**Kick-off: walking ladybird toy**

Our customer supplies a large supermarket chain with toys, and the chain reopens prices every spring. They want a battery floor toy for children from three years: a ladybird that walks on six legs, feels its way with a pair of whiskers and stops when it is slapped. They expect 100,000 a year. We must come in at €4.50 ex works without cells, with room to go lower in later years.

What it has to do:

- Walk at 20 mm/s or more on hard indoor floors.
- Turn away from whatever it walks into, toward the side that wasn't touched, at any angle of approach.
- Stop when a child slaps its back.
- Show a red back with seven dark spots that can't wear off.

Limits:

- It fits within 100 mm wide, 125 mm long and 75 mm high, with whiskers and legs in any position.
- It weighs no more than 200 g with cells.
- It runs at 4.5 V on ordinary dry cells from any supermarket, takes 1.6 W while walking and runs for 2 hours on a set.

What it has to survive:

- The 110 N compression test of EN 71-1, from above, on the crown or further back, standing on its feet.
- A child who holds the feet while it runs. Nothing may break or strip.
- Homes from 10 to 35 °C and 30 to 80% humidity.

For the safety file, the cells sit behind a cover that needs a tool, its screw can't get lost, and no wire end is exposed.

Layout, materials, processes and suppliers are open. Please bring a proposal that says which choices hold the price down, and be frank about anything that falls short.

The designer's answer:

## What the floor and the child ask

At the 200 g limit each side carries 1 N. With a foot circle of 3 mm radius, lifting takes 1 N × 3 mm = 3 mN·m per side, before friction. Two hours at 1.6 W and 4.5 V is 0.356 A × 2 h = 0.71 Ah. The hard case is 110 N on top: 55 N per side.

## Choices that fix the layout

| Question | Chosen | Rejected, and why |
|---|---|---|
| Steering | one motor per side | One motor with a reversing arc can't choose the side it turns to |
| Cells | three AAA | Three AA add about 35 g, which takes the toy 17 g over the limit |
| Spots | seven openings in a red shell over a dark body | Painted spots need masking on every toy, and wear |
| Reduction | 48:1 | 12:1 gives 0.6 × 12 × 0.6 = 4.3 mN·m, too little with friction |
| Touch | wire coil round a pin | Two bought limit switches with feelers cost more than one wire and one pin each |

The cells lie low in the chassis, the gearbox sits above them and the main board on the gearbox. Legs run outside, from 19.2 mm off centre.

## Getting 48:1 under a dome

An 8-tooth motor pinion drives a 24-tooth crown gear, then two stages of 8:32 follow: 3 × 4 × 4 = 48. Both spur stages have 9.95 mm centres, so the crown gear spins loose on the output shaft and the train folds back. A third cross axis would move the case 10 mm forward. Its front corner would then meet this dome, so the shell would have to grow.

The size 130 motor gives about 0.6 mN·m at 8,200 rpm. At 60% efficiency the crank gets 0.6 × 48 × 0.6 = 17 mN·m at 170 rpm.

## Six feet from two bars a side

Each side has three cranks of equal throw, one driven and two idle. They carry an inner bar with one long middle foot and an outer bar with the front and rear feet. Three cranks keep a bar level, so each foot moves in a circle of 6 mm diameter. Each outer bar steps with the other side's inner bar, which gives a tripod.

With throws 180° apart both bars reach their dead points together, and only the flat triangle of the cranks is left to carry the idlers over. I set them 120° apart, so each bar turns the idlers through the other's dead point. One turn then advances 4 × 3 mm × sin 60° = 10.4 mm, or 29 mm/s at 170 rpm. The body bobs 4.5 mm.

Nylon swells in room air. With its eyes moulded 0.4% closer to allow for that, a bar dry from the mould may need 19 mN·m in a turn, above the rated 17, and at 80% humidity it swells about as far the other way. The bars are therefore PBT, which hardly swells, with their eyes as far apart as the cranks. The inner eyes have 0.7 mm of play and the outer ones 0.3 mm. The slim outer pins therefore turn the idlers, and the 10 mm eccentrics don't wedge.

An outrigger on each outer bar meets the floor before the skirt does when the toy leans sideways.

## Need against supply

| Axis | Needs | Has |
|---|---|---|
| Crank | about 5 mN·m walking, 7 turning (estimates) | 17 mN·m |
| Held feet | stalled motor: 2.7 × 48 × 0.6 = 78 mN·m | clutch slips near 24 mN·m (estimate) |
| Whisker | 0.02 N at the arm (estimate) | passive spring |
| Button | 1.6 N | a child's hand |

The clutch is a spring that presses the loose output gear onto four ridges with 45° flanks. At slip the last mesh carries 24 / 8 = 3 N on a face 2 mm wide. At the tip of a pinion tooth, 1.18 mm above a root 0.66 mm thick, that gives 3.5 N·mm / 0.145 mm³ = 24 MPa, which acetal bears.

## 110 N from above

On the crown, a plate with four legs passes the load to the crown board and its two screws. At most the board sees 110 × 18.6 / 4 = 512 N·mm on 6.9 mm³, or 74 MPa, which FR4 bears.

Below that, 55 N a side turns the cranks against their clutches until all six feet stand and share it. If the cranks stop within about 8° of a dead point, the toy stays on three feet. With the load 12 mm behind centre, the rear idler's crank pin then carries about 60 N, 5.6 mm from the bearing of its shaft. A 2 mm shaft would see 336 N·mm / 0.785 mm³ = 430 MPa, about where it starts to bend. The ABS cap over it would see 60 × 11.2 / 4.75 = 141 N on 1.7 × 2 mm, or 42 MPa, about its yield. Shaft and cap are the weak places here. The idler shafts are therefore 2.5 mm thick: 336 / 1.53 = 220 MPa in the shaft and 141 / (1.7 × 2.5) = 33 MPa in the cap.

These shafts have cranks of their own, with 0.8 mm of acetal left at the thinnest place round the bore. The press stretches it by 0.1 / 2.4 = 4.2%, against 5.3% on a 2 mm shaft. The feet load the bore toward the crank pin and away from it, where the wall is 1.6 mm or more. Between its lead-in and the shaft's point the bore grips over 2.8 mm. With 60 N acting 3.9 mm from the middle, its end sees 6 × 234 / (2.5 × 2.8²) + 60 / (2.5 × 2.8) = 80 MPa, above acetal's yield of about 65. The ends therefore give a little, until the load has spread along the bore at about 49 MPa, and the crank may sit looser afterwards. It needs a longer grip on its shaft. A load further back than 12 mm weighs still more on this pin, so the worst place has to be worked out too.

## Feeling a wall, feeling a slap

Each whisker is 0.4 mm spring wire, coiled round a 1.2 mm pin with a gap of 0.7 mm. A push bends the coil onto the pin, which is both contact and stop. This takes about 4 mm at the tip. A loop hides the wire's end. One whisker serves both sides, turned half round.

The crown button stands 0.25 mm proud, exactly its switch's travel, so a hard slap lands on the plate. A microphone beside it hears slaps elsewhere on the back.

## What each piece is made of

At 100,000 a year, moulds, heading tools and dies pay for themselves.

| Pieces | Material | Process and what it asks |
|---|---|---|
| Shell, crown plate, chassis, door, gearbox halves | ABS | injection moulded; draft, walls mostly 1.1 to 1.5 mm; shoulder windows over the shell's hooks avoid slides |
| Body | smoked PC | injection moulded; wider screw pilots against stress cracks |
| Motor pinion, middle gear, clutch disc, both kinds of crank | acetal | injection moulded |
| Crown gear, output gear, leg bars | PA6 (bars: PBT) | injection moulded; each runs against acetal |
| Button, treads | TPE | injection moulded |
| Output and idler shafts | C10C steel | cold headed, knurled |
| Whisker | 301 spring steel | coiled and bent |
| Contact pin; cell contacts | brass C260 | headed; stamped |
| Clutch and cell springs | spring steel | coiled |
| Three boards | FR4 | etched, soldered |

Bought: motors and their capacitors, slide switch, push button, microphone, plugs and sockets, pins and screws.

## Leads that stay off the cranks

All leads are AWG 28 and stay within 16.5 mm of the centre plane; the cranks start at 19 mm. All but the one from the cells to the switch plug into the main board. The crown lead has about 60 mm of slack, so the body can be lifted. It is threaded through its board against pull, and two fences in the body keep it over the main board.

## Building and opening it

1. Lay motors, shafts and gears in the lower gearbox half, grease, and close it.
2. Push the cell contacts into the chassis, fold out the two tags and solder their leads. Fit switch and idler shafts, then screw the gearbox down over them.
3. Press on each side's cranks with their inner bar in a phasing nest. Screw on the outer bars.
4. Fit whisker board, main board and plugs, then the body with its crown parts. Snap the shell on.
5. Load the cells and close the door.

For service, the shell unsnaps and four screws from below free the body. The front two are reached through the cell bay, so the cells come out first.

## Check against the brief

| Target | Verdict |
|---|---|
| 100 × 125 × 75 mm | met with the present whiskers: 90 × 112 × 64.5 mm at the top of a step; the longer ones must be checked in every position |
| 200 g | 182 g estimated: 179 for the pieces drawn, about 3 for leads, solder and the boards' components; to be weighed |
| 20 mm/s | 29 calculated, about 24 when the sides drift out of step; to be tested |
| 4.5 V | met: three cells in series |
| 1.6 W, 2 h | to be tested: at 0.36 A an alkaline AAA gives only about the 0.71 Ah needed, and a zinc-carbon one far less; if the cells fall short, the walking current must come down |
| Turns away at any angle | **missed**: a wall within 35° of straight ahead meets the nose first, and one more than 66° off isn't felt. The controller is meant to back off and turn after 6 s without a touch, but its program isn't part of this design yet. The whiskers must also reach ahead of the nose and out past the shell, within the 13 mm of length and 10 mm of width still free; their shape and travel have to be worked out |
| Stops at a slap | to be tested once the controller has its program; the microphone isn't listened to while a motor starts, so that time must be kept short |
| Seven lasting spots | met: they are openings |
| 110 N | to be tested, above all near a dead point: there the caps of the 2.5 mm idler shafts see 33 MPa, and the ends of their cranks' bores 80 MPa, above yield, so these cranks may loosen and must be redrawn with more grip |
| Held feet | to be tested at the clutch |
| 10 to 35 °C, 30 to 80% humidity | to be tested; the leg bars are PBT, as nylon ones may need 19 mN·m in a turn, above the rated 17 |
| Cell cover | met: two tabs and a captive screw |
| No exposed wire end | to be tested: each whisker's loop turns 321° and is bent shut onto its own arm; at 310° it would end 0.3 mm short. Each contact pin's blunt tip stands about 0.25 mm out of its coil, and has to: the coil's front turn, 1.3 mm in inner radius and tilted 11° by a push, moves 1.3 × sin 11° = 0.25 mm toward that tip |
| €4.50 | not costed, and room to go lower later isn't shown; both need suppliers' prices; served by open spots, wire-and-pin switches, headed shafts and slide-free shoulder windows |

Two more trade-offs remain. The small gears have a contact ratio of only about 1.25 with all play taken up. A slap only stops the motors; the belly switch is the full cut-off.

Still open, and not yet in the model that follows: whisker reach, the idler cranks' grip and the controller's program. They hold up the model's release.

design.py (build123d, millimetres) builds the pieces and their assembly, and ends with product, the parts list, where each made piece names the folder of its shop programs. Its other words: bodies: what moves as one, the first standing still; joins: how the copies of a body hold; joints: a tree, each at 0 in the pose drawn; flexible: thin and springy; stops: copies that meet at the end of a range; loops: pins that close a linkage; couples: gears, screws, belts and cables; cables: drawn only; order: each copy with the way it comes from, and how far; show: about six seconds of the product at work; set: formed after fitting; yearly: how many are made in a year; spec: the ratings, loads, sizes and flows of such a product; drives: what moves each axis; balances: it walks, flies, swims or balances. Part 1 of 2:

FILE: design.py
"""Ladybug bumper robot: a six-legged walking toy with two motors, two whisker switches and a slap sensor."""
import functools
import math

from build123d import *


SIDES = (1, -1)  # right and left, seen from the front
WALL = 1.3
DRAFT = 1
FINE_DRAFT = 0.6  # ribs, bores and pockets that locate
ROOT_R = 0.4  # at the foot of a boss
SCREW_D, SCREW_PILOT, SCREW_HOLE, SCREW_BOSS = 2.2, 1.75, 2.4, 4.4  # ISO 7049 ST2.2
SMALL_D, SMALL_PILOT, SMALL_HOLE, SMALL_BOSS = 2, 1.6, 2.2, 4.2  # 2 mm screws for plastics
PC_EASE = 0.15  # pilots in polycarbonate are wider, against stress cracks

# Shell. Each bulge is a spheroid about a fore-and-aft axis: radius, half length, y and z of its centre
SHELL_WALL = 1.5
DOME = (45, 51, 0, 15.5)
HEAD = (26.2, 20.5, -37, 16)
MUZZLE = (16, 10.5, -49.5, 15)
CHIN = (8, 4, -56.6, 13)
HEAD_BLEND, MUZZLE_BLEND, CHIN_BLEND, EYE_BLEND = 0.8, 4, 2, 1.5
EYE_X, EYE_Z, EYE_R, EYE_RISE = 9, 33.8, 10.5, 1
CHEEK_CORNER = (-42, 21.4)  # y, z where the rim of the wing cases meets the face
WING_RIM = [CHEEK_CORNER, (-33, 17), (-20, 15.3), (0, 16.8), (25, 18), (53, 18)]
FACE_RIM = [(-62, 12.8), (-57, 14.4), (-50.5, 18.2), CHEEK_CORNER]
SPOTS = [(19.5, -26.5, 15, 16), (36.7, -7.5, 24, 16), (27, 15, 16, 17)]  # x, y, size down the slope, size fore and aft
CROWN_SPOT = (0, 11, 22, 41)
ALL_SPOTS = [CROWN_SPOT, *[(side * x, *rest) for x, *rest in SPOTS for side in SIDES]]
SPOT_EDGE = 0.8
SLOT_X, SLOT_Y = (22, 25.2), (-10.5, -4)  # shoulder windows over the snap hooks
HOOK_T, HOOK_W, BARB, BARB_H, CATCH_Z, CATCH_PLAY = 1.25, 4.5, 0.8, 2, 43.4, 0.15

# Smoked body
BODY_DEPTH = SHELL_WALL + 0.15  # under the shell's outside
BODY_R, BODY_HALF = DOME[0] - BODY_DEPTH, DOME[1] - BODY_DEPTH
SKIRT_Z = 7
WINDOW_W, WINDOW_TOP, WINDOW_R, WINDOW_EDGE = 5.6, 13.5, 1.6, 0.4
FENCE_X, FENCE_HALF, FENCE_Z = (17.4, 19), 24, 43.5  # they shut the crown's lead in over the main board
BODY_SCREWS = [(5.5, -33, 30), (11, 40, 21.5)]  # x, y, height of the seat
WELL_D, WELL_BORE, WELL_RIM = 7.4, 4.8, 0.8

# Crown
PLATE_L, PLATE_W, PLATE_TOP, PLATE_WALL = 13.6, 7, 60.2, 1.1
MIC_X, MIC_HOLE = -3, 4.2
DUCT_D, DUCT_BORE = 5.8, 3.6  # from that hole down to the microphone
BUTTON_X, BUTTON_D, BUTTON_RING = 3.2, 3.2, 0.45
CROWN_SEAT, FLANGE_T, BUTTON_PLAY = 56.6, 1, 0.4
CROWN_BOARD, CROWN_BOARD_TOP = (17.5, 25, 1.6), 51.6
CROWN_SCREW_Y = 9.3
CROWN_PADS = [(-7.2 + 1.8 * k, 4.4) for k in range(3)]
RELIEF_Y, RELIEF_HOLE = 10.6, 1  # each wire is threaded through the board before its pad, which takes the pull off the solder
MIC_D, MIC_H, MIC_CLOTH, MIC_PITCH = 6, 2.7, 0.2, 2
TACT_W, TACT_BODY, TACT_H, TACT_TRAVEL = 6, 3.5, 5, 0.25
BUTTON_TOP = PLATE_TOP + TACT_TRAVEL  # flush once the switch has closed, so that the plate takes a slap or a fall

# Whiskers
COIL_X, COIL_Z, COIL_R, COIL_PITCH, COIL_TURNS = 10.7, 11.2, 1.5, 0.6, 12.25
COIL_L = COIL_PITCH * COIL_TURNS
WIRE_D = 0.4
TAIL, TAIL_R, TAIL_RUN = 1.9, 0.8, 1.5
ARM_ROOT, ARM_R, ARM_SWEEP, ARM_L, ARM_SLOPE = 1.5, 3, 15, 19, 10
LOOP_R, LOOP_TURN = 1.7, 321  # the loop closes onto its own arm
PIN_D, PIN_L, PIN_HEAD = 1.2, 9.8, (2, 0.5)
NOSE_BOARD, NOSE_BOARD_Y, NOSE_BOARD_Z = (28, 10, 1.2), -43.7, 8.1  # its front face and lower edge
NOSE_PADS = [(x, 16.2) for x in (-2.2, 0, 2.2)]  # x, z

# Chassis and battery bay for three IEC LR03 (AAA) cells
BELLY, DECK = 6.2, 19.5
PLATE_Z = BELLY + WALL
CEILING = DECK - 1.2
CHASSIS_HALF = 17.6
BAY_HALF, BAY_Y = CHASSIS_HALF - WALL, (-37, 13)
BAY_FLARE = (CEILING - BELLY) * math.tan(math.radians(FINE_DRAFT))
CELL_D, CELL_L, CELL_PITCH, CELL_Z = 10.3, 44.3, 10.6, 12.9
CONTACT_T, CONTACT_HALF, CONTACT_Z, DIMPLE = 0.3, 4.6, (9, 17), (3, 0.6)
TAG_X, TAG_W, TAG_Z, TAG_R, TAG_L = -1.6, 2.4, 18, 0.5, 4.6  # the solder tag, folded out through the bay's wall
TAG_HOLE, TAG_EYE, TAG_NOTCH = 1, 1, (4.4, 15)  # its hole, from the tip; the notch's width and floor
TAG_FOLD = TAG_Z - CONTACT_T - TAG_R
TAG_FLAT = TAG_FOLD - CONTACT_Z[1] + math.pi / 2 * (TAG_R + CONTACT_T / 2) + TAG_L - TAG_R
CONTACT_CORNER, CONTACT_BARB = 0.15, 0.35
CELL_SPRING = (5.2, 0.5)  # outside diameter, wire
CELL_GAP = BAY_Y[1] - BAY_Y[0] - CELL_L - 2 * CONTACT_T - DIMPLE[1]
DOOR_SCREW_Y, DOOR_CUP, DOOR_CUP_TOP, DOOR_BOSS_TOP = 19.3, 7.2, 9.4, 17
TAB_X, TAB_W, TAB_TOP = CELL_PITCH / 2, 4.6, 8.7
TONGUE_TOP, DOOR_NECK = 8.2, (1.5, 2.2)  # the captive screw's neck: diameter, length
PEG_X, PEG_D, PEG_H = 9.5, 2, 2  # they locate the gearbox
TIE_T, TIE_H = 1.2, 8  # ribs between the screw wells and the gearbox's towers
TAIL_RIB = (43, 5)  # its end and height
SWITCH_Y, SWITCH_Z, SWITCH_HOLES, SWITCH_TRAVEL = 28, 11.2, 15, 3  # SS12F15

# Gearbox: 8:24, 8:32 and 8:32, 48 to 1. The crown gear spins loose on the output shaft
MODULE, PRESSURE_ANGLE, SHIFT, BACKLASH = 0.5, 20, 0.35, 0.1
PINION_TEETH, CROWN_TEETH, WHEEL_TEETH = 8, 24, 32
PINION_TIP, PINION_ROOT, WHEEL_TIP, WHEEL_ROOT = 2.63, 1.45, 8.45, 7.2  # radii of the long spur teeth
MOTOR_PINION, WEB_D = (2.6, 1.55), 12.2  # its tip and root radius; the wheels' cored web
CENTRES = MODULE * (PINION_TEETH + WHEEL_TEETH) / 2 - 0.05  # under load the play of the bores adds 0.15; the contact ratio is then 1.25
AXIS_Z, DRIVE_Y = 31, -4
MIDDLE_Y = DRIVE_Y - CENTRES
MOTOR_X, MOTOR_Y = 8.5, 8  # its axis and front face
MOTOR_D, MOTOR_FLATS, MOTOR_L, MOTOR_BOSS, MOTOR_SHAFT = 20.1, 15.1, 25, (6.15, 1.6), 9.5  # size 130, with the can of an FA-130
CAN_PLAY, BOSS_PLAY, MOTOR_ROOM = 0.2, 0.1, 15.6  # the boss locates the motor; the room's width
MOTOR_TAIL, TERMINAL_R, TERMINAL_L = (10, 2), 6.6, 3.5
SHAFT_D, RUN_D, PRESS_D = 2, 2.1, 1.9
IDLER_D, IDLER_RUN_D, IDLER_PRESS_D = 2.5, 2.7, 2.4  # thicker, as a foot's load bends an idler's shaft near a dead point
PINION_Y, PINION_L = 4.4, 5
# Faces along the shafts, from the centre plane outward
CLUTCH_X, OUTPUT_X, SPRING_X, COLLAR_X = (1.7, 2.9, 5), (2.9, 4.9), (6.2, 10.2), (10.2, 11)
CROWN_X, MIDDLE_X = (10.3, 11.3, 12.5, 16.15), (1.8, 6.4, 13.2, 15.6, 16)
CROWN_R, CROWN_TOOTH = (5.8, 6.9), (0.38, 1.1)  # inner and outer radius; tip and root width
CLUTCH_D, CLUTCH_HUB, RIDGE, RIDGES = 10, 3.8, (1.4, 0.4, 0.5), 4  # ridge: root, crest, height
CLUTCH_SPRING, CLUTCH_FREE, COLLAR_D = (3.3, 0.35), 5.6, 4.2  # the spring gives 2.4 N, and 3.1 N on the ridges' crests
SHAFT_X, SHAFT_POINT, GEAR_PIN_L = (0.15, 22.2), 0.2, 18
CASE_HALF, CASE_Y = 17.5, (-24.3, MOTOR_Y + MOTOR_L + 0.1 + WALL)
CASE_RIB, INNER_SEAT, OUTER_SEAT = 0.8, 1.6, (17.2, 18.9)
GEAR_ROOF, MOTOR_ROOF, ROOF_SLOPE = 41, 42.4, [(28, 42.4), (CASE_Y[1], 35.5)]
CRADLES, TERMINAL_GAP = (11, 24), (3.3, 13.7)
EARS, EAR_T = (-27.3, 37.4), 1.7
CASE_SCREW, DOWEL = (14.9, 4.6), (9, -21.4)

# Legs
THROW, CRANK_ANGLE = 3, 110  # the right outer bar's pin, from the bottom toward the front
THROWS_APART = 120  # each bar turns the idlers through the other's dead point, as a locomotive's rods do
IDLERS = [(-27, 21.5), (20.5, 17.5)]  # y, z
CRANK_AXES = [(DRIVE_Y, AXIS_Z), *IDLERS]
IDLER_SEAT, IDLER_HEAD, SEAT_HALF, RAMP_TOP = (12.6, 14), (3.4, 0.7), 2.4, 15
IDLER_HEAD_X = (IDLER_SEAT[0] - 0.25 - IDLER_HEAD[1], IDLER_SEAT[0] - 0.25)
THRUST_PLAY, CAP_ROOT_Y = 0.05, -19.5  # behind an idler's head; where a front cap ends on the gearbox's side
CRANK_X = (19, 21.4, 23, 26)  # eccentric, web, pin
ECCENTRIC_D, CRANK_PIN_D, LEG_PLAY = 10, 4.3, 0.3
ECCENTRIC_PLAY = 0.7  # the outer bar takes up its play first and turns the idlers, so that the eccentrics don't wedge
FORK_X, TREAD_W = (19.2, 25.2), 3
BAR_T, BAR_W, SHIN_W, SHIN_RIB = 2, 4, 6, (1.2, 1.1)
INNER_EYE_D, OUTER_EYE_D = 13.9, 9.6
CRANK_PIN = (-THROW * math.sin(math.radians(THROWS_APART)), THROW * math.cos(math.radians(THROWS_APART)))
SOLE_Z = THROW * math.cos(math.radians(CRANK_ANGLE))  # of a bar whose eyes lie on the cranks' axes
FOOT_Y, MIDDLE_FOOT = 30, 6.3  # the middle foot's half length
TREAD_R, TREAD_H, RIB_PITCH, RIB = 5.5, 6.2, 20, (1.1, 0.5)  # ribs: degrees apart; width, height
FORK_HALF, FORK_Z, FORK_R, FORK_EDGE = 4.2, (2.2, 7.6), 1.5, 0.7
FOOT_PIN_D, FOOT_PIN_HOLE, FOOT_PIN_Z = 1.5, 1.45, 4.3
BOW, BOW_Z, BOW_T, BOW_RELIEF = (40.4, 38.4), 3, 1.5, (1.3, 18)  # the outrigger's half axes

# Main board and its Molex PicoBlade sockets: x, y, turn, ways
BOARD, BOARD_Y, BOARD_Z, BOARD_SCREW_X = (34, 36, 1.2), -1, 44, 13.5
BOARD_TOP = BOARD_Z + BOARD[2]
SOCKET_Y, WAY_PITCH, PLUG_END, PLUG_Z = 15.2, 1.25, 3.8, 1.7
SOCKETS = {"battery": (-10.4, -SOCKET_Y, 0, 2), "right motor": (10.4, SOCKET_Y, 180, 2), "left motor": (-10.4, SOCKET_Y, 180, 2),
           "whiskers": (0, -SOCKET_Y, 0, 3), "crown": (0, SOCKET_Y, 180, 3)}
LEAD_D, LEAD_BEND = 0.8, 3  # AWG 28

UP = (Align.CENTER, Align.CENTER, Align.MIN)
DOWN = (Align.CENTER, Align.CENTER, Align.MAX)
CUT = Mode.SUBTRACT


# ---------------------------------------------------------------- features that the mouldings share

def about(middle, half):
    return middle - half, middle + half


def sided(side, span):
    return side * span[0], side * span[1]


def block(x, y, z, mode=Mode.ADD, draft=FINE_DRAFT, r=0):
    """A rib, wall or pocket over the spans x and y, which narrows by its draft from z[0] to z[1]."""
    with BuildSketch(Plane((sum(x) / 2, sum(y) / 2, z[0]), x_dir=(1, 0, 0), z_dir=(0, 0, z[1] - z[0]))) as outline:
        Rectangle(abs(x[1] - x[0]), abs(y[1] - y[0]))
        if r:
            fillet(outline.vertices(), r)
    extrude(outline.sketch, abs(z[1] - z[0]), taper=draft, mode=mode)


def post(x, y, d, z, mode=Mode.ADD, draft=FINE_DRAFT):
    """A boss or bore of diameter d at z[0], which narrows by its draft toward z[1]."""
    height = abs(z[1] - z[0])
    with Locations(Plane((x, y, z[0]), x_dir=(1, 0, 0), z_dir=(0, 0, z[1] - z[0]))):
        if draft:
            Cone(d / 2, d / 2 - height * math.tan(math.radians(draft)), height, align=UP, mode=mode)
        else:
            Cylinder(d / 2, height, align=UP, mode=mode)


def boss(x, y, d, z):
    """A post that blends into the face it stands on."""
    post(x, y, d, z)
    fillet(edges().filter_by(GeomType.CIRCLE).sort_by(lambda edge: (edge.arc_center - Vector(x, y, z[0])).length)[0], ROOT_R)


def bore(x, y, d, z, draft=0.0, lead_in=0.3):
    """A hole from z[0] to z[1] with a chamfered mouth."""
    post(x, y, d, z, CUT, draft)
    post(x, y, d + 2 * lead_in, (z[0], z[0] + math.copysign(lead_in + 0.1, z[1] - z[0])), CUT, 45)


def seat(x, y, z, d=RUN_D):
    """The bearing of a cross shaft, over the span x."""
    with Locations((sum(x) / 2, y, z)):
        Cylinder(d / 2, abs(x[1] - x[0]), rotation=(0, 90, 0), mode=CUT)


# ---------------------------------------------------------------- shell, body and crown

def spheroid(radius, half_length, y, z, depth=0):
    """A bulge of the shell, or the surface that lies depth under it."""
    with BuildPart() as bulge:
        with BuildSketch(Plane.YZ):
            with Locations((y, z)):
                Ellipse(half_length - depth, radius - depth)
                Rectangle(2 * half_length + 2, radius + 1, align=(Align.CENTER, Align.MAX), mode=Mode.INTERSECT)
        revolve(axis=Axis((0, y, z), (0, 1, 0)))
    return bulge.part


def on_bulge(bulge, x, y=None, z=None):
    """The tangent plane of a bulge over (x, y), or in front of (x, z)."""
    radius, half_length, y0, z0 = bulge
    if z is None:
        z = z0 + radius * math.sqrt(1 - (x / radius) ** 2 - ((y - y0) / half_length) ** 2)
    else:
        y = y0 - half_length * math.sqrt(1 - (x / radius) ** 2 - ((z - z0) / radius) ** 2)
    normal = Vector(x / radius**2, (y - y0) / half_length**2, (z - z0) / radius**2)
    return Plane((x, y, z), x_dir=Vector(0, 1, 0).cross(normal), z_dir=normal)


def on_dome(edge):
    radius, half_length, y, z = DOME
    p = edge @ 0.5
    return abs(math.hypot(p.X, (p.Y - y) * radius / half_length, p.Z - z) - radius) < 0.05


def below_rim(lift=0):
    """All that lies under the shell's rim."""
    reach = 2 * DOME[0]
    with BuildPart() as below:
        with BuildSketch(Plane.YZ):
            with BuildLine():
                face = Spline(*[(y, z + lift) for y, z in FACE_RIM])
                wing = Spline(*[(y, z + lift) for y, z in WING_RIM])
                Polyline(wing @ 1, (reach, (wing @ 1).Y), (reach, -reach), (-reach, -reach), (-reach, (face @ 0).Y), face @ 0)
            make_face()
        extrude(amount=reach, both=True)
    return below.part


def creases(builder):
    return builder.edges(Select.NEW).filter_by(GeomType.BSPLINE)


def shoulder_window(side, mode):
    """The window that goes down onto a hook's barb, so that the mould needs no slide."""
    top = DOME[3] + DOME[0] - 4
    lean = (top - CATCH_Z) * math.tan(math.radians(DRAFT))
    block(sided(side, (SLOT_X[0] - lean, SLOT_X[1])), SLOT_Y, (top, CATCH_Z), mode, DRAFT)


@functools.cache
def make_shell():
    x, top, tip = SLOT_X[0], DOME[3] + DOME[0], CATCH_Z - BARB_H
    with BuildPart() as hook:
        with BuildSketch(Plane.XZ.offset(-sum(SLOT_Y) / 2)):
            Polygon((x + BARB, top), (x - HOOK_T - 0.5, top), (x - HOOK_T, tip), (x - 0.3, tip), (x + BARB, CATCH_Z - 0.4), align=None)
        extrude(amount=HOOK_W, both=True)
        block(about(x, 4), about(sum(SLOT_Y) / 2, HOOK_W / 2), (top, tip), Mode.INTERSECT)
        add(spheroid(*DOME, SHELL_WALL / 2), mode=Mode.INTERSECT)
    with BuildPart() as shell:
        add(spheroid(*HEAD))
        for bulge, blend in ((MUZZLE, MUZZLE_BLEND), (CHIN, CHIN_BLEND)):
            add(spheroid(*bulge))
            fillet(creases(shell), blend)
        with Locations(*[on_bulge(HEAD, side * EYE_X, z=EYE_Z).offset(EYE_RISE - EYE_R) for side in SIDES]):
            Sphere(EYE_R, rotation=(0, 90, 0))
        fillet(creases(shell), EYE_BLEND)
        add(spheroid(*DOME))
        fillet(creases(shell), HEAD_BLEND)
        for bulge in (DOME, HEAD, MUZZLE):
            add(spheroid(*bulge, SHELL_WALL), mode=CUT)
        add(below_rim(), mode=CUT)
        for x, y, down, along in ALL_SPOTS:
            with BuildSketch(on_bulge(DOME, x, y)):
                Ellipse(down / 2, along / 2)
            extrude(amount=6 * SHELL_WALL, both=True, mode=CUT)
            fillet(shell.edges(Select.LAST).filter_by(on_dome), SPOT_EDGE)
        add(hook.part)
        mirror(hook.part, Plane.YZ)
        for side in SIDES:
            shoulder_window(side, CUT)
    return shell.part


def dome(depth=0, foot=SKIRT_Z):
    """The body's dome on its drafted skirt, or the surface that lies depth under it."""
    r, z = BODY_R - depth, DOME[3]
    with BuildPart() as solid:
        with BuildSketch(Plane.YZ):
            with BuildLine():
                crown = CenterArc((0, z), r, DRAFT, 90 - DRAFT)
                flare = ((crown @ 0).Y - foot) * math.tan(math.radians(DRAFT))
                Polyline(crown @ 1, (0, foot), ((crown @ 0).X + flare, foot), crown @ 0)
            make_face()
        revolve(axis=Axis.Z)
        scale(by=(1, (BODY_HALF - depth) / r, 1), about=(0, 0, 0))
    return solid.part


def on_skirt(edge):
    p = edge @ 0.5
    return p.Z > SKIRT_Z + 0.2 and math.hypot(p.X, p.Y * BODY_R / BODY_HALF) > BODY_R - 0.1


@functools.cache
def make_body():
    top, hook_y = DOME[3] + BODY_R, sum(SLOT_Y) / 2
    with BuildPart() as fittings:
        with BuildSketch(Plane.XY.offset(CROWN_SEAT)):
            SlotOverall(PLATE_L + 4, PLATE_W + 4)
        extrude(amount=top - CROWN_SEAT)
        for side in SIDES:
            post(0, side * CROWN_SCREW_Y, SMALL_BOSS, (CROWN_BOARD_TOP, top), draft=-FINE_DRAFT)
            for x, y, z in BODY_SCREWS:
                post(side * x, y, SCREW_BOSS, (z, top), draft=-FINE_DRAFT)
            x, y, z = BODY_SCREWS[1]
            block(about(side * x, 0.7), (y, BODY_HALF), (z + 20, z + 2))  # ties the rear boss to the wall
            block(sided(side, (SLOT_X[0] + 0.02, SLOT_X[0] + 1.8)), about(hook_y, HOOK_W / 2 + 0.6), (top, CATCH_Z + CATCH_PLAY))  # the hook's catch
            block(about(side * COIL_X, 0.8), (-BODY_HALF, NOSE_BOARD_Y + NOSE_BOARD[2]), (2 * DOME[3] + 3, NOSE_BOARD_Z + NOSE_BOARD[1] + 0.4))  # keeps the whisker board down
            block(sided(side, FENCE_X), about(0, FENCE_HALF), (top, FENCE_Z))
        add(dome(WALL / 2), mode=Mode.INTERSECT)
    with BuildPart() as body:
        add(dome())
        add(dome(WALL, SKIRT_Z - 1), mode=CUT)
        add(fittings.part)
        with BuildSketch(Plane.XY.offset(CROWN_SEAT - 1)):
            SlotOverall(PLATE_L + 0.25, PLATE_W + 0.25)
        extrude(amount=top - CROWN_SEAT + 2, mode=CUT)
        with BuildSketch(Plane.XZ.offset(BODY_HALF - 5)) as windows:
            with Locations(*[(side * COIL_X, WINDOW_TOP) for side in SIDES]):
                Trapezoid(WINDOW_W + 2 * SKIRT_Z * math.tan(math.radians(DRAFT)), SKIRT_Z, 90 - DRAFT, align=(Align.CENTER, Align.MAX))
            with Locations((0, SKIRT_Z - WINDOW_EDGE)):  # rounds the skirt's corners beside them
                Rectangle(2 * BODY_R, 1, align=(Align.CENTER, Align.MAX))
            fillet(windows.vertices().group_by(Axis.Y)[-1], WINDOW_R)
            fillet(windows.vertices().group_by(Axis.Y)[1].sort_by(Axis.X)[1:-1], WINDOW_R)
        extrude(amount=6, mode=CUT)
        fillet(body.edges(Select.LAST).filter_by(on_skirt), WINDOW_EDGE)
        for side in SIDES:
            bore(0, side * CROWN_SCREW_Y, SMALL_PILOT + PC_EASE, (CROWN_BOARD_TOP, CROWN_SEAT + 0.1), FINE_DRAFT)
            for x, y, z in BODY_SCREWS:
                bore(side * x, y, SCREW_PILOT + PC_EASE, (z, z + 12), FINE_DRAFT)
            block(sided(side, (SLOT_X[0] - HOOK_T - BARB - 0.5, SLOT_X[0] + 0.1)), about(hook_y, HOOK_W / 2 + 0.25), (top - 2, top - 10), CUT, 0)
    return body.part


@functools.cache
def make_crown_plate():
    under = CROWN_SEAT - FLANGE_T
    with BuildPart() as plate:
        with BuildSketch(Plane.XY.offset(CROWN_SEAT)):
            SlotOverall(PLATE_L, PLATE_W)
        extrude(amount=PLATE_TOP - CROWN_SEAT, taper=DRAFT)
        fillet(plate.edges().group_by(Axis.Z)[-1], 0.6)
        with BuildSketch(Plane.XY.offset(under)):  # the flange, and four legs that take a slap to the board
            SlotOverall(PLATE_L + 3.8, PLATE_W + 2.2)
        extrude(amount=CROWN_SEAT - under)
        for side in SIDES:
            block(sided(side, (PLATE_L / 2 - 0.4, PLATE_L / 2 + 1.1)), (-2.5, 2.5), (under, CROWN_BOARD_TOP))
            block((-2.6, 0.1), sided(side, (MIC_D / 2 + 0.1, PLATE_W / 2 + 1.1)), (under, CROWN_BOARD_TOP))
        duct_end = CROWN_BOARD_TOP + MIC_H + MIC_CLOTH + 0.1  # it shuts the gearbox's noise out
        post(MIC_X, 0, DUCT_D, (under, duct_end))
        post(MIC_X, 0, DUCT_BORE, (duct_end, under), CUT)
        post(MIC_X, 0, MIC_HOLE, (PLATE_TOP, under), CUT)
        post(BUTTON_X, 0, PLATE_W - 2 * PLATE_WALL, (under, PLATE_TOP - PLATE_WALL), CUT)
        bore(BUTTON_X, 0, BUTTON_D + 0.3, (PLATE_TOP, under), lead_in=BUTTON_RING)
    return plate.part


@functools.cache
def make_button():
    """Of firm rubber: it gives 0.2 under 10 N, which takes up the scatter of the switch's height."""
    foot, shoulder = CROWN_BOARD_TOP + TACT_H, PLATE_TOP - PLATE_WALL - BUTTON_PLAY
    with BuildPart() as button:
        post(0, 0, BUTTON_D + 1.1, (foot, shoulder), draft=DRAFT)
        post(0, 0, BUTTON_D, (shoulder, BUTTON_TOP), draft=DRAFT)
        fillet(button.edges().sort_by(Axis.Z)[-1], 0.3)
        post(0, 0, 1.4, (foot, BUTTON_TOP - WALL), CUT, DRAFT)
    return button.part


# ---------------------------------------------------------------- whiskers

@functools.cache
def make_whisker():
    """The coil's axis is y; the board's face is y = 0."""
    lead = math.degrees(math.atan2(COIL_PITCH, 2 * math.pi * COIL_R))
    coil = Plane((0, -TAIL_R, 0), x_dir=(-1, 0, 0), z_dir=(0, -1, 0)) * Helix(COIL_PITCH, COIL_L, COIL_R)
    with BuildPart() as whisker:
        with BuildLine(Plane.YZ.offset(-COIL_R)) as tail:
            run = PolarLine((-TAIL_R, 0), TAIL_RUN, 90 - lead)
            knee = JernArc(run @ 1, run % 1, TAIL_R, lead - 90)
            Line(knee @ 1, (TAIL, (knee @ 1).Z))
        with BuildLine(Plane.XY.offset(-COIL_R)) as arm:
            root = PolarLine((0, -TAIL_R - COIL_L), ARM_ROOT, -lead)
            kink = JernArc(root @ 1, root % 1, ARM_R, ARM_SWEEP + lead)
            reach = PolarLine(kink @ 1, ARM_L, ARM_SWEEP)
            JernArc(reach @ 1, reach % 1, LOOP_R, LOOP_TURN)
        path = Wire([*tail.line.edges(), *coil.edges(), *arm.line.edges()])
        with BuildSketch(Plane(path @ 0, z_dir=path % 0)):
            Circle(WIRE_D / 2)
        sweep(path=path, is_frenet=True)
    return whisker.part


def whisker_turn(side):
    """One part serves both sides: the left one is the right one, half a turn round its coil."""
    return Rot(0, -ARM_SLOPE + (0 if side > 0 else 180), 0)


def whisker_tail(side):
    """x and z of the hole that a whisker's tail is soldered in."""
    p = (Pos(side * COIL_X, 0, COIL_Z) * whisker_turn(side) * Pos(-COIL_R, 0, TAIL_R + TAIL_RUN)).position
    return p.X, p.Z


@functools.cache
def make_contact_pin():
    with BuildPart() as pin:
        Cylinder(PIN_D / 2, PIN_L, align=UP)
        chamfer(pin.edges().sort_by(Axis.Z)[-1], 0.1)
        Cylinder(PIN_HEAD[0] / 2, PIN_HEAD[1], align=DOWN)
        fillet(pin.edges().sort_by(Axis.Z)[0], 0.15)
    return pin.part


# ---------------------------------------------------------------- chassis, door and cell contacts

def contact_places():
    """x of the middle, y of the wall, which way the cells lie, and the half width: end plates, then link plates."""
    ends = [(side * CELL_PITCH, BAY_Y[side > 0], -side, CONTACT_HALF) for side in SIDES]
    links = [(-side * CELL_PITCH / 2, BAY_Y[side > 0], -side, CONTACT_HALF + CELL_PITCH / 2) for side in SIDES]
    return ends + links


def tab_notch(side, mode):
    """The gap in the bay's front wall for one of the door's tabs."""
    block(about(side * TAB_X, TAB_W / 2 + 0.2), (BAY_Y[0] - BAY_FLARE - WALL, BAY_Y[0] + 2), (BELLY, TAB_TOP + 0.2), mode, 0)


def tag_notch(side, mode):
    """The gap in the bay's end wall through which an end contact's tag is folded out; its eye then lies 3 clear of all plastic."""
    wall = BAY_Y[side > 0]
    block(about(side * (CELL_PITCH + TAG_X), TAG_NOTCH[0] / 2), (wall - side * 1.1, wall + side * 2), (DECK + 0.5, TAG_NOTCH[1]), mode)


def fork_ramp(side, mode):
    """Cuts the front idler's rib back toward the belly, so that the rising fork can't catch under it."""
    foot, reach = side * CHASSIS_HALF, side * OUTER_SEAT[1]
    with BuildSketch(Plane.XZ.offset(-IDLERS[0][0])) as ramp:
        Polygon((foot, BELLY), (reach, BELLY), (reach, RAMP_TOP), align=None)
    extrude(ramp.sketch, SEAT_HALF, both=True, mode=mode)


@functools.cache
def make_chassis():
    front, rear = BAY_Y
    flare = BAY_FLARE
    bay_front, bay_rear = front - flare, rear + flare
    tower_top, board_back = AXIS_Z - EAR_T, NOSE_BOARD_Y + NOSE_BOARD[2]
    with BuildPart() as chassis:
        with BuildSketch(Plane.XY.offset(BELLY)):
            Ellipse(BODY_R - WALL - 0.1, BODY_HALF - WALL - 0.1)
            Rectangle(2 * CHASSIS_HALF, 2 * BODY_HALF, mode=Mode.INTERSECT)
        extrude(amount=WALL)
        block(about(0, CHASSIS_HALF), (bay_front - WALL, bay_rear + WALL), (PLATE_Z, DECK))
        for side in SIDES:
            block(sided(side, (CHASSIS_HALF - WALL, CHASSIS_HALF)), (rear, TAIL_RIB[0]), (PLATE_Z, PLATE_Z + TAIL_RIB[1]))  # stiffens the tail
            for (y, z), ground in zip(IDLERS, (DECK, PLATE_Z)):
                block(sided(side, IDLER_SEAT), about(y, SEAT_HALF), (ground, z))
                block(sided(side, OUTER_SEAT), about(y, SEAT_HALF), (BELLY, z))
                seat(sided(side, (IDLER_SEAT[0], OUTER_SEAT[1])), y, z, IDLER_RUN_D)
            post(side * PEG_X, 0, PEG_D, (DECK, DECK + PEG_H), draft=3)
            for (x, y, z), ground in zip(BODY_SCREWS, (DECK, PLATE_Z)):
                boss(side * x, y, WELL_D, (ground, z + WELL_RIM))
            boss(side * SWITCH_HOLES / 2, SWITCH_Y, SMALL_BOSS, (PLATE_Z, SWITCH_Z))
            # the whisker board stands on two ledges, between cheeks and back ribs
            edge = NOSE_BOARD[0] / 2 + 0.2
            block(sided(side, (edge, edge + 1.2)), (NOSE_BOARD_Y, bay_front - 0.5), (PLATE_Z, WINDOW_TOP + 2))
            block(sided(side, (edge - 1.2, edge + 0.6)), (board_back, bay_front - 0.5), (PLATE_Z, WINDOW_TOP + 1))
            block(sided(side, (edge - 1.2, edge + 0.6)), (NOSE_BOARD_Y, board_back + 0.5), (PLATE_Z, NOSE_BOARD_Z))
        block((-5, 5), (NOSE_BOARD_Y - 0.05 - WALL, NOSE_BOARD_Y - 0.05), (PLATE_Z, WINDOW_TOP))
        boss(0, EARS[0], SCREW_BOSS + 0.3, (DECK, tower_top))
        boss(0, EARS[1], WELL_D - 0.4, (PLATE_Z, DECK - 0.5))
        boss(0, EARS[1], SCREW_BOSS + 0.3, (DECK - 0.5, tower_top))
        _, y, _ = BODY_SCREWS[0]
        block(about(0, CHASSIS_HALF - 0.4), about(y, TIE_T / 2), (DECK, DECK + TIE_H))  # carries the front wells out to the bay's walls
        block(about(0, TIE_T / 2), (y, EARS[0]), (DECK, DECK + TIE_H))  # and ties them to the gearbox's tower
        x, y, _ = BODY_SCREWS[1]
        block(about(0, x), about((y + EARS[1]) / 2, TIE_T / 2), (PLATE_Z, PLATE_Z + TIE_H))  # ties the rear wells to the gearbox's tower
        block(about(0, DOOR_CUP / 2 + 0.2 + WALL), (bay_rear + WALL / 2, DOOR_SCREW_Y), (PLATE_Z, TONGUE_TOP + 0.1 + WALL))
        post(0, DOOR_SCREW_Y, DOOR_CUP + 0.5 + 2 * WALL, (PLATE_Z, DOOR_CUP_TOP + WALL))
        post(0, DOOR_SCREW_Y, SCREW_BOSS + 0.2, (DOOR_CUP_TOP, DOOR_BOSS_TOP))
        # a cross wall runs from head to head of each pair of idler shafts, and backs them while their cranks are pressed on
        for (y, z), top in zip(IDLERS, (DECK + TIE_H, DECK - 0.3)):
            block(about(0, IDLER_HEAD_X[0] - THRUST_PLAY), about(y, WALL / 2), (z - 2, top))
        y, z = IDLERS[1]
        block(about(0, IDLER_SEAT[0] + 0.5), about(y, WALL / 2 + 0.1), (PLATE_Z, z - 2))
        block(about(0, 1.5), about(y, WALL), (DECK, DOOR_BOSS_TOP), CUT)  # the battery's lead passes here
        # the bay, with ridges between the cells and a T-slot for each contact
        block(about(0, BAY_HALF), (bay_front, bay_rear), (BELLY, CEILING), CUT)
        for side, wall in zip(SIDES, (rear, front)):
            block(about(side * CELL_PITCH / 2, 0.6), (front + 8, rear - 8), (CEILING, CEILING - 2))
            block(about(0, BAY_HALF + 0.5), (wall + side * 0.6, wall - side * 1.55), (CEILING, PLATE_Z))
        for x, wall, way, half in contact_places():
            block(about(x, half + flare), (wall - way * flare, wall + way * (CONTACT_T + 0.02 + flare)), (BELLY, CONTACT_Z[1]), CUT)
            block(about(x, half - 0.7), (wall + way * 0.1, wall + way * 3), (BELLY, CEILING), CUT)
        for side in SIDES:
            tag_notch(side, CUT)
            tab_notch(side, CUT)
            fork_ramp(side, CUT)
            for (x, y, z), ground in zip(BODY_SCREWS, (CEILING - 1, BELLY)):
                post(side * x, y, WELL_BORE, (ground, z - WALL), CUT)
                post(side * x, y, SCREW_BOSS + 0.4, (z + WELL_RIM, z), CUT, 10)
                post(side * x, y, SCREW_HOLE, (z, z - WALL), CUT, 0)
            bore(side * SWITCH_HOLES / 2, SWITCH_Y, SMALL_PILOT, (SWITCH_Z, BELLY), FINE_DRAFT)
        block(about(0, SWITCH_TRAVEL / 2 + 2), about(SWITCH_Y, 2), (BELLY, PLATE_Z), CUT, 0, 0.5)
        post(0, EARS[1], SCREW_BOSS, (BELLY, DECK - 0.5 - WALL), CUT)
        for y in EARS:
            bore(0, y, SCREW_PILOT + 0.05, (tower_top, DECK + 0.5), FINE_DRAFT)
        block(about(0, DOOR_CUP / 2 + 0.1), (rear - 0.1, DOOR_SCREW_Y), (BELLY, TONGUE_TOP + 0.1), CUT, 0)
        post(0, DOOR_SCREW_Y, DOOR_CUP + 0.5, (BELLY, DOOR_CUP_TOP), CUT, DRAFT)
        bore(0, DOOR_SCREW_Y, SCREW_PILOT + 0.05, (DOOR_CUP_TOP, DOOR_BOSS_TOP), FINE_DRAFT)
    return chassis.part


@functools.cache
def make_door():
    front, rear = BAY_Y
    with BuildPart() as door:
        block(about(0, BAY_HALF - 0.2), (front + 0.2, rear - 0.1), (BELLY, PLATE_Z), r=0.8, draft=DRAFT)
        block(about(0, DOOR_CUP / 2 - 0.1), (rear - 3, DOOR_SCREW_Y), (BELLY, TONGUE_TOP), draft=DRAFT)
        post(0, DOOR_SCREW_Y, DOOR_CUP, (BELLY, DOOR_CUP_TOP), draft=DRAFT)
        for side in SIDES:
            block(about(side * TAB_X, TAB_W / 2), (front - 3, front + 1.7), (PLATE_Z, TAB_TOP), draft=DRAFT)
            block(about(side * TAB_X, 0.5), (front + 5, rear - 5), (PLATE_Z, PLATE_Z + 1.5))  # ribs between the cells
        post(0, DOOR_SCREW_Y, WELL_BORE, (BELLY, DOOR_CUP_TOP - 1.2), CUT, DRAFT)
        post(0, DOOR_SCREW_Y, DOOR_NECK[0] + 0.3, (BELLY, DOOR_CUP_TOP), CUT, 0)  # the screw's thread is run through it once, and then keeps the screw in the door
    return door.part


def contact_outline(half, tag):
    """A cell contact in the flat, about the cells' axis: barbs on both edges bite into the slot. tag: its length, or 0."""
    low, high = (z - CELL_Z for z in CONTACT_Z)
    edge = [(half - 0.3, low), (half - 0.3, low + 1), (half + CONTACT_BARB, low + 1.1), (half - 0.1, low + 3), (half - 0.1, high - 0.4), (half - 0.5, high)]
    ear = [(TAG_X + TAG_W / 2, high), (TAG_X + TAG_W / 2, high + tag), (TAG_X - TAG_W / 2, high + tag), (TAG_X - TAG_W / 2, high)]
    return edge + (ear if tag else []) + [(-x, y) for x, y in edge[::-1]]


def cell_contact(half, dimples, tag):
    d, height = DIMPLE
    with BuildPart() as contact:
        with BuildSketch() as blank:
            Polygon(*contact_outline(half, tag), align=None)
            fillet(blank.vertices(), CONTACT_CORNER)
            if tag:
                with Locations((TAG_X, CONTACT_Z[1] - CELL_Z + tag - TAG_EYE)):
                    Circle(TAG_HOLE / 2, mode=CUT)
        extrude(amount=CONTACT_T)
        for x in dimples:
            post(x, 0, d + 2 * height, (CONTACT_T, CONTACT_T + height), draft=45)
            post(x, 0, d + 2 * height, (0, height), CUT, 45)
    return contact.part


def end_contact_blank():
    """As it is pushed into its slot, with the tag still upright."""
    return cell_contact(CONTACT_HALF, [0], TAG_FLAT)


@functools.cache
def make_end_contact():
    fold, top = TAG_FOLD - CELL_Z, TAG_Z - CELL_Z
    with BuildPart() as contact:
        add(end_contact_blank())
        split(bisect_by=Plane.XZ.offset(-fold), keep=Keep.TOP)
        revolve(contact.faces().sort_by(Axis.Y)[-1], Axis((0, fold, -TAG_R), (-1, 0, 0)), 90)
        extrude(contact.faces().sort_by(Axis.Z)[0], TAG_L - TAG_R, dir=(0, 0, -1))
        fillet(contact.edges().group_by(Axis.Z)[0].filter_by(Axis.Y), CONTACT_CORNER)
        with Locations((TAG_X, top, TAG_EYE - TAG_L)):
            Cylinder(TAG_HOLE / 2, 1, rotation=(90, 0, 0), mode=CUT)
    return contact.part


@functools.cache
def make_link_contact():
    return cell_contact(CONTACT_HALF + CELL_PITCH / 2, about(0, CELL_PITCH / 2), 0)


def coil_spring(outer, wire, length):
    with BuildPart() as spring:
        Cylinder(outer / 2, length, align=UP)
        Cylinder(outer / 2 - wire, length, align=UP, mode=CUT)
    return spring.part


@functools.cache
def make_cell_spring():
    return coil_spring(*CELL_SPRING, CELL_GAP)


# ---------------------------------------------------------------- gearbox

def terminal_gap(side, z, mode):
    block(sided(side, TERMINAL_GAP), (CASE_Y[1] - WALL - 0.2, CASE_Y[1] + 1), (AXIS_Z, z), mode)


def case_half(way, gear_end, motor_end):
    """What both halves share, from the split up (way 1) or down (-1) to the outside of gear room and motor room."""
    front, rear = CASE_Y
    bulkhead = (MOTOR_Y - 0.1 - WALL, MOTOR_Y - 0.1)
    inside = (CASE_RIB, CASE_HALF - WALL)
    gear_floor, motor_floor = gear_end - way * 1.2, motor_end - way * 1.2
    with BuildPart() as half:
        block(about(0, CASE_HALF), CASE_Y, (AXIS_Z, motor_end), r=1.5)
        if gear_end != motor_end:
            block(about(0, CASE_HALF + 1), (front - 1, bulkhead[0]), (motor_end, gear_end), CUT)
        for side in SIDES:
            block(sided(side, inside), (front + WALL, bulkhead[0]), (AXIS_Z, gear_floor), CUT, r=0.5)
            block(sided(side, about(MOTOR_X, MOTOR_ROOM / 2)), (bulkhead[1], rear - WALL), (AXIS_Z, motor_floor), CUT, r=0.5)
            terminal_gap(side, motor_end + way, CUT)
            for y in CRADLES:
                block(sided(side, (0, CASE_HALF - 0.5)), about(y, 0.55), (motor_floor, AXIS_Z + way * 7.4))
            for y in (DRIVE_Y, MIDDLE_Y):
                block(sided(side, OUTER_SEAT), about(y, SEAT_HALF), (AXIS_Z, gear_end))
            post(side * CASE_SCREW[0], CASE_SCREW[1], SCREW_BOSS, (gear_floor, AXIS_Z))
            post(side * DOWEL[0], DOWEL[1], SMALL_BOSS - 0.4, (gear_floor, AXIS_Z))
            with Locations(Plane((side * MOTOR_X, MOTOR_Y, AXIS_Z), z_dir=(0, 1, 0))):
                with BuildSketch(Plane((side * MOTOR_X, MOTOR_Y, AXIS_Z), x_dir=(1, 0, 0), z_dir=(0, 1, 0))):
                    Circle((MOTOR_D + CAN_PLAY) / 2)
                    Rectangle(MOTOR_FLATS + CAN_PLAY, MOTOR_D + 1, mode=Mode.INTERSECT)
                Cylinder((MOTOR_BOSS[0] + BOSS_PLAY) / 2, MOTOR_BOSS[1], align=DOWN, mode=CUT)
            extrude(amount=MOTOR_L - 1, mode=CUT)
        for y in (DRIVE_Y, MIDDLE_Y):
            block(about(0, INNER_SEAT), about(y, SEAT_HALF - 0.4), (gear_floor, AXIS_Z))
        seat(about(0, OUTER_SEAT[1]), DRIVE_Y, AXIS_Z)
        seat(about(0, GEAR_PIN_L + 0.1), MIDDLE_Y, AXIS_Z, SHAFT_D)
        with BuildSketch(Plane.XY.offset(AXIS_Z)):
            for y, wall in zip(EARS, (front + 0.6, rear - 0.6)):
                with Locations((0, y)):
                    Circle(2.8)
                with Locations((0, (y + wall) / 2)):
                    Rectangle(5.6, abs(y - wall))
                with Locations((0, y)):
                    Circle(SCREW_HOLE / 2, mode=CUT)
        extrude(amount=way * EAR_T)
    return half.part


@functools.cache
def make_lower_case():
    with BuildPart() as case:
        add(case_half(-1, DECK, DECK))
        (front_y, front_z), (rear_y, rear_z) = IDLERS
        for side in SIDES:
            # the caps of the idler shafts; two webs close the front pair into a box on the case's corner, and the outer cap runs on along its side
            for x, root in ((IDLER_SEAT, CASE_Y[0] + 1), (OUTER_SEAT, CAP_ROOT_Y)):
                block(sided(side, x), (front_y - SEAT_HALF, root), (AXIS_Z, front_z))
            for y in (front_y - SEAT_HALF, CASE_Y[0]):
                block(sided(side, (IDLER_SEAT[0], OUTER_SEAT[1])), (y, y + WALL), (AXIS_Z, front_z))
            block(sided(side, IDLER_SEAT), about(rear_y, SEAT_HALF), (DECK, rear_z))
            block(sided(side, OUTER_SEAT), about(rear_y, SEAT_HALF), (AXIS_Z, rear_z))
            for y, z in IDLERS:
                seat(sided(side, (IDLER_SEAT[0], OUTER_SEAT[1])), y, z, IDLER_RUN_D)
            bore(side * PEG_X, 0, PEG_D + 0.1, (DECK, DECK + PEG_H))
            bore(side * CASE_SCREW[0], CASE_SCREW[1], SCREW_PILOT + 0.05, (AXIS_Z, DECK + 2), FINE_DRAFT)
            bore(side * DOWEL[0], DOWEL[1], SMALL_PILOT + 0.1, (AXIS_Z, DECK + 3), FINE_DRAFT)
    return case.part


def roof_slope():
    """Cuts the upper half back behind the motors, where the dome comes down."""
    a, b = (Vector(p) for p in ROOF_SLOPE)
    a, b = a + (a - b) / 4, b + (b - a) / 4
    with BuildSketch(Plane.YZ) as wedge:
        Polygon(a, b, (b.X, a.Y), align=None)
    extrude(wedge.sketch, CASE_HALF, both=True, mode=CUT)


@functools.cache
def make_upper_case():
    with BuildPart() as case:
        add(case_half(1, GEAR_ROOF, MOTOR_ROOF))
        roof_slope()
        for side in SIDES:
            post(side * CASE_SCREW[0], CASE_SCREW[1], SCREW_HOLE + 0.1, (AXIS_Z, GEAR_ROOF), CUT)
            post(side * CASE_SCREW[0], CASE_SCREW[1], WELL_BORE, (MOTOR_ROOF, GEAR_ROOF), CUT)  # room for the screw's head
            post(side * DOWEL[0], DOWEL[1], SMALL_PILOT, (AXIS_Z, AXIS_Z - 2), draft=3)
            boss(side * BOARD_SCREW_X, BOARD_Y, SMALL_BOSS, (GEAR_ROOF, BOARD_Z))
            post(side * BOARD_SCREW_X, BOARD_Y, SMALL_BOSS, (GEAR_ROOF, GEAR_ROOF - 2.4))
            bore(side * BOARD_SCREW_X, BOARD_Y, SMALL_PILOT, (BOARD_Z, GEAR_ROOF - 2.4), FINE_DRAFT)
            block((-3, 3), about(BOARD_Y + side * SOCKET_Y, 0.6), ((GEAR_ROOF, MOTOR_ROOF)[side > 0], BOARD_Z))  # rests under the sockets
    return case.part


@functools.cache
def gear_outline(teeth, shift, tip, root, turn=0.0):
    """Involute teeth with a tooth on +x, turned by turn pitches."""
    pitch, angle = MODULE * teeth / 2, math.radians(PRESSURE_ANGLE)
    base = pitch * math.cos(angle)
    thick = MODULE * (math.pi / 2 + 2 * shift * math.tan(angle)) - BACKLASH / 2

    def flank(r, way):
        roll = math.acos(min(base / r, 1))
        half = thick / (2 * pitch) + math.tan(angle) - angle - math.tan(roll) + roll
        return Vector(r, 0).rotate(Axis.Z, way * math.degrees(half))

    start = max(base, root)
    with BuildSketch() as tooth:
        with BuildLine():
            for way in SIDES:
                ThreePointArc(*[flank(r, way) for r in (start, (start + tip) / 2, tip)])
            RadiusArc(flank(tip, 1), flank(tip, -1), tip)
            Polyline(flank(start, 1), flank(root - 0.2, 1), flank(root - 0.2, -1), flank(start, -1))
        make_face()
    with BuildSketch() as outline:
        Circle(root)
        with PolarLocations(0, teeth, 360 * turn / teeth):
            add(tooth.sketch)
    return outline.sketch


def teeth(count, span, turn=0.0):
    """A pinion or a wheel over the span z."""
    form = (SHIFT, PINION_TIP, PINION_ROOT) if count == PINION_TEETH else (-SHIFT, WHEEL_TIP, WHEEL_ROOT)
    extrude(Pos(0, 0, span[0]) * gear_outline(count, *form, turn), span[1] - span[0], dir=(0, 0, 1))

def ridges(mode):
    """The clutch's detents: radial ridges with flanks of 45 degrees."""
    root, crest, height = RIDGE
    reach = CLUTCH_D / 2 - 0.2 + 0.2 * (mode == CUT)
    for k in range(RIDGES // 2):
        with BuildSketch(Plane.XZ.rotated((0, 0, 360 * k / RIDGES))) as section:
            with Locations((0, CLUTCH_X[1])):
                Trapezoid(root, height, math.degrees(math.atan2(2 * height, root - crest)), align=(Align.CENTER, Align.MIN))
        extrude(section.sketch, reach, both=True, mode=mode)


@functools.cache
def make_pinion():
    with BuildPart() as pinion:
        extrude(gear_outline(PINION_TEETH, SHIFT, *MOTOR_PINION), PINION_L, dir=(0, 0, 1))
        bore(0, 0, PRESS_D, (0, PINION_L), lead_in=0.15)
    return pinion.part


@functools.cache
def make_crown_gear():
    tips, face, back, end = CROWN_X
    with BuildPart() as tooth:
        with BuildSketch(Plane.YZ.offset(CROWN_R[0])):
            Polygon(*[(way * w / 2, z) for way, w, z in ((1, CROWN_TOOTH[0], tips), (1, CROWN_TOOTH[1], face), (-1, CROWN_TOOTH[1], face), (-1, CROWN_TOOTH[0], tips))], align=None)
        extrude(amount=CROWN_R[1] - CROWN_R[0])
    with BuildPart() as gear:
        post(0, 0, 2 * CROWN_R[1] + 0.2, (face, back), draft=0)
        with PolarLocations(0, CROWN_TEETH, 180 / CROWN_TEETH):
            add(tooth.part)
        post(0, 0, COLLAR_D, (face, COLLAR_X[1] + 0.15), draft=0)
        teeth(PINION_TEETH, (back, end), 0.5)
        bore(0, 0, RUN_D, (COLLAR_X[1] + 0.15, end))
    return gear.part


@functools.cache
def make_middle_gear():
    start, neck, face, back, end = MIDDLE_X
    with BuildPart() as gear:
        teeth(PINION_TEETH, (start, neck))
        post(0, 0, 2 * PINION_TIP + 0.2, (face, neck))
        teeth(WHEEL_TEETH, (face, back))
        post(0, 0, WEB_D, (back, back - 1), CUT, 5)  # the web is cored
        post(0, 0, COLLAR_D, (back - 1, end), draft=DRAFT)
        bore(0, 0, RUN_D, (end, start))
    return gear.part


@functools.cache
def make_output_gear():
    face, back = OUTPUT_X
    with BuildPart() as gear:
        teeth(WHEEL_TEETH, OUTPUT_X, 0.5)
        post(0, 0, WEB_D, (back, back - 0.5), CUT, 5)  # the web is cored
        post(0, 0, CLUTCH_HUB + 2.2, (back - 0.5, SPRING_X[0]), draft=DRAFT)
        ridges(CUT)
        bore(0, 0, CLUTCH_HUB + 0.15, (face, CLUTCH_X[2] + 0.2))
        post(0, 0, RUN_D, (face, SPRING_X[0]), CUT, 0)
    return gear.part


@functools.cache
def make_clutch_disc():
    back, face, end = CLUTCH_X
    with BuildPart() as disc:
        post(0, 0, CLUTCH_D, (back, face), draft=0)
        ridges(Mode.ADD)
        post(0, 0, CLUTCH_HUB, (face, end), draft=0)
        bore(0, 0, PRESS_D, (end, back), lead_in=0.2)
    return disc.part


@functools.cache
def make_clutch_spring():
    return coil_spring(*CLUTCH_SPRING, SPRING_X[1] - SPRING_X[0])


@functools.cache
def make_output_shaft():
    with BuildPart() as shaft:  # knurled under clutch disc and crank
        post(0, 0, SHAFT_D, SHAFT_X, draft=0)
        chamfer(shaft.edges().filter_by(GeomType.CIRCLE), SHAFT_POINT)
        post(0, 0, COLLAR_D, COLLAR_X, draft=0)
    return shaft.part


@functools.cache
def make_idler_shaft():
    back, under = IDLER_HEAD_X
    with BuildPart() as shaft:  # knurled under the crank
        post(0, 0, IDLER_D, (under, SHAFT_X[1]), draft=0)
        chamfer(shaft.edges().sort_by(Axis.Z)[-1], SHAFT_POINT)
        post(0, 0, IDLER_HEAD[0], (under, back), draft=0)
        fillet(shaft.edges().sort_by(Axis.Z)[0], 0.2)
    return shaft.part


# ---------------------------------------------------------------- legs

def crank_for(press, core_y, core_d):
    """The eccentric (+y) carries the inner bar, and the pin the outer bar. press: the bore for its shaft."""
    start, web, pin, end = CRANK_X
    with BuildPart() as crank:
        post(0, THROW, ECCENTRIC_D, (web, start), draft=0)
        post(*CRANK_PIN, CRANK_PIN_D, (pin, end), draft=0)
        chamfer([crank.edges().sort_by(Axis.Z)[k] for k in (0, -1)], 0.3)
        with BuildSketch(Plane.XY.offset(web)):
            with Locations((0, THROW)):
                Circle(ECCENTRIC_D / 2 + 0.8)
            strut((0, THROW), CRANK_PIN, CRANK_PIN_D + 1.6)
        extrude(amount=pin - web)
        post(0, core_y, core_d, (start, web), CUT, 3)  # the eccentric is cored
        bore(0, 0, press, (start, SHAFT_X[1]), lead_in=0.2)
        bore(*CRANK_PIN, SMALL_PILOT, (end, web), FINE_DRAFT, 0.2)
    return crank.part


@functools.cache
def make_crank():
    return crank_for(PRESS_D, THROW + 1.3, 5)


@functools.cache
def make_idler_crank():
    return crank_for(IDLER_PRESS_D, THROW + 1.5, 4.6)


def strut(a, b, width=BAR_W):
    with Locations(Location((Vector(a) + Vector(b)) / 2)):
        SlotCenterToCenter(math.dist(a, b), width, rotation=math.degrees(math.atan2(b[1] - a[1], b[0] - a[0])))


def tread_slot(y, half, mode=CUT):
    block(about(sum(FORK_X) / 2, TREAD_W / 2 + 0.08), about(y, half + TREAD_R + 0.5), (SOLE_Z, SOLE_Z + TREAD_H), mode)


def fork(y, half, way):
    """Two cheeks round a tread that is 2 x half longer than a round one; it narrows from the bar's plate, the way given."""
    with BuildSketch(Plane.YZ.offset(FORK_X[way < 0])) as outline:
        with Locations((y, SOLE_Z + sum(FORK_Z) / 2)):
            RectangleRounded(2 * (half + FORK_HALF), FORK_Z[1] - FORK_Z[0], FORK_R)
    face = outline.sketch.face() if way > 0 else -outline.sketch.face()
    with BuildPart() as cheeks:
        extrude(face, FORK_X[1] - FORK_X[0], taper=FINE_DRAFT)
        with BuildSketch(Plane.XZ.offset(-y)):
            with Locations((sum(FORK_X) / 2, SOLE_Z + FORK_Z[0])):
                RectangleRounded(FORK_X[1] - FORK_X[0], 2 * FORK_Z[1], FORK_EDGE, align=(Align.CENTER, Align.MIN))
        extrude(amount=half + FORK_HALF + 1, both=True, mode=Mode.INTERSECT)
    add(cheeks.part)
    tread_slot(y, half)
    for along in {-half, half}:
        seat(FORK_X, y + along, SOLE_Z + FOOT_PIN_Z, FOOT_PIN_HOLE)


def eyes(d, x):
    """Bores for the three cranks, through the span x, with a lead-in at each end."""
    for y, z in CRANK_AXES:
        seat(x, y, z, d)
        for end, way in zip(x, SIDES):
            with Locations(Plane((end, y, z), z_dir=(way, 0, 0))):
                Cone(d / 2 + 0.25, d / 2 - 0.05, 0.3, align=UP, mode=CUT)


@functools.cache
def make_right_inner_bar():
    drive, plate = CRANK_AXES[0], (FORK_X[0], FORK_X[0] + BAR_T)
    ankles = [(side * MIDDLE_FOOT, SOLE_Z + FORK_Z[1] - 1) for side in SIDES]
    with BuildPart() as bar:
        with BuildSketch(Plane.YZ.offset(plate[0])):
            with Locations(*CRANK_AXES):
                Circle(INNER_EYE_D / 2)
            corners = [drive, IDLERS[0], *ankles[::-1], IDLERS[1]]
            Polygon(*corners, align=None)
            for a, b in zip(corners, corners[1:] + corners[:1]):
                strut(a, b)
        extrude(amount=BAR_T)
        with BuildSketch(Plane.YZ.offset(plate[1])):  # the ribs end below the crank's web
            for ankle in ankles:
                strut(ankle, [a + 0.45 * (b - a) for a, b in zip(ankle, drive)], SHIN_RIB[0])
        extrude(amount=SHIN_RIB[1])
        fork(0, MIDDLE_FOOT, 1)
        eyes(ECCENTRIC_D + ECCENTRIC_PLAY, plate)
    return bar.part


@functools.cache
def make_right_outer_bar():
    drive, face = CRANK_AXES[0], FORK_X[1]
    eye_x = (face - BAR_T, CRANK_X[3] - 0.2)
    with BuildPart() as bow:
        with BuildSketch(Plane.YZ.offset(face)):
            with Locations((0, SOLE_Z + BOW_Z + BOW_T / 2)):
                Rectangle(2 * BOW[1], BOW_T)
        extrude(amount=BOW[0] - face + 1, taper=FINE_DRAFT)
        with BuildSketch():
            Ellipse(*BOW)
            with Locations((face, 0)):  # the middle foot passes here
                Rectangle(2 * BOW_RELIEF[0], 2 * BOW_RELIEF[1], mode=CUT)
        extrude(amount=FORK_Z[1], mode=Mode.INTERSECT)
    with BuildPart() as bar:  # above the forks
        with BuildSketch(Plane.YZ.offset(eye_x[0])):
            for idler, side in zip(IDLERS, (-1, 1)):
                strut(drive, idler, SHIN_W)
                strut(idler, (side * FOOT_Y, SOLE_Z + FORK_Z[1] - 1.5), SHIN_W)
            with Locations(*CRANK_AXES):
                Circle(OUTER_EYE_D / 2)
        extrude(amount=eye_x[1] - eye_x[0])
        add(bow.part)
        with BuildSketch(Plane.YZ.offset(face)):  # gussets between forks and outrigger
            with Locations(*[(side * (FOOT_Y - 3), SOLE_Z + BOW_Z + 0.3) for side in SIDES]):
                Rectangle(1.2, FORK_Z[1] - BOW_Z - 0.6, align=(Align.CENTER, Align.MIN))
        extrude(amount=1.8)
        for side in SIDES:
            fork(side * FOOT_Y, 0, -1)
            seat((face, face + 3), side * FOOT_Y, SOLE_Z + FOOT_PIN_Z, FOOT_PIN_HOLE)
        eyes(CRANK_PIN_D + LEG_PLAY, eye_x)
    return bar.part


@functools.cache
def make_left_inner_bar():
    with BuildPart() as bar:
        mirror(make_right_inner_bar(), Plane.YZ)
    return bar.part


@functools.cache
def make_left_outer_bar():
    with BuildPart() as bar:
        mirror(make_right_outer_bar(), Plane.YZ)
    return bar.part


def tread(half):
    """A ribbed sole that stands on y = 0, with round ends whose centres lie at -half and half."""
    width, height = RIB
    flat_ribs = round(2 * half / math.radians(RIB_PITCH) / TREAD_R)
    with BuildPart() as sole:
        with BuildSketch():
            with Locations(*{(-half, TREAD_R), (half, TREAD_R)}):
                Circle(TREAD_R - height)
            if half:
                with Locations((0, TREAD_R)):
                    Rectangle(2 * half, 2 * (TREAD_R - height))
            ribs = [Location((half * (2 * k / flat_ribs - 1) if half else 0, TREAD_R)) for k in range(flat_ribs + 1)]
            ribs += [Location((side * half, TREAD_R), side * turn) for side in SIDES for turn in range(RIB_PITCH, 90, RIB_PITCH)]
            with Locations(*[rib * Pos(0, -TREAD_R) for rib in ribs]):
                RectangleRounded(width, 2 * height, 0.2, align=(Align.CENTER, Align.MIN))
            Rectangle(4 * TREAD_R + 2 * half, 2 * TREAD_H, mode=Mode.INTERSECT)
            with Locations(*{(-half, FOOT_PIN_Z), (half, FOOT_PIN_Z)}):
                Circle(FOOT_PIN_D / 2, mode=CUT)
        extrude(amount=TREAD_W)
    return sole.part


@functools.cache
def make_tread():
    return tread(0)


@functools.cache
def make_middle_tread():
    return tread(MIDDLE_FOOT)


# ---------------------------------------------------------------- boards, bare

def bare_board(size, corner, holes):
    with BuildPart() as board:
        with BuildSketch():
            RectangleRounded(size[0], size[1], corner)
            for x, y, d in holes:
                with Locations((x, y)):
                    Circle(d / 2, mode=CUT)
        extrude(amount=size[2])
    return board.part
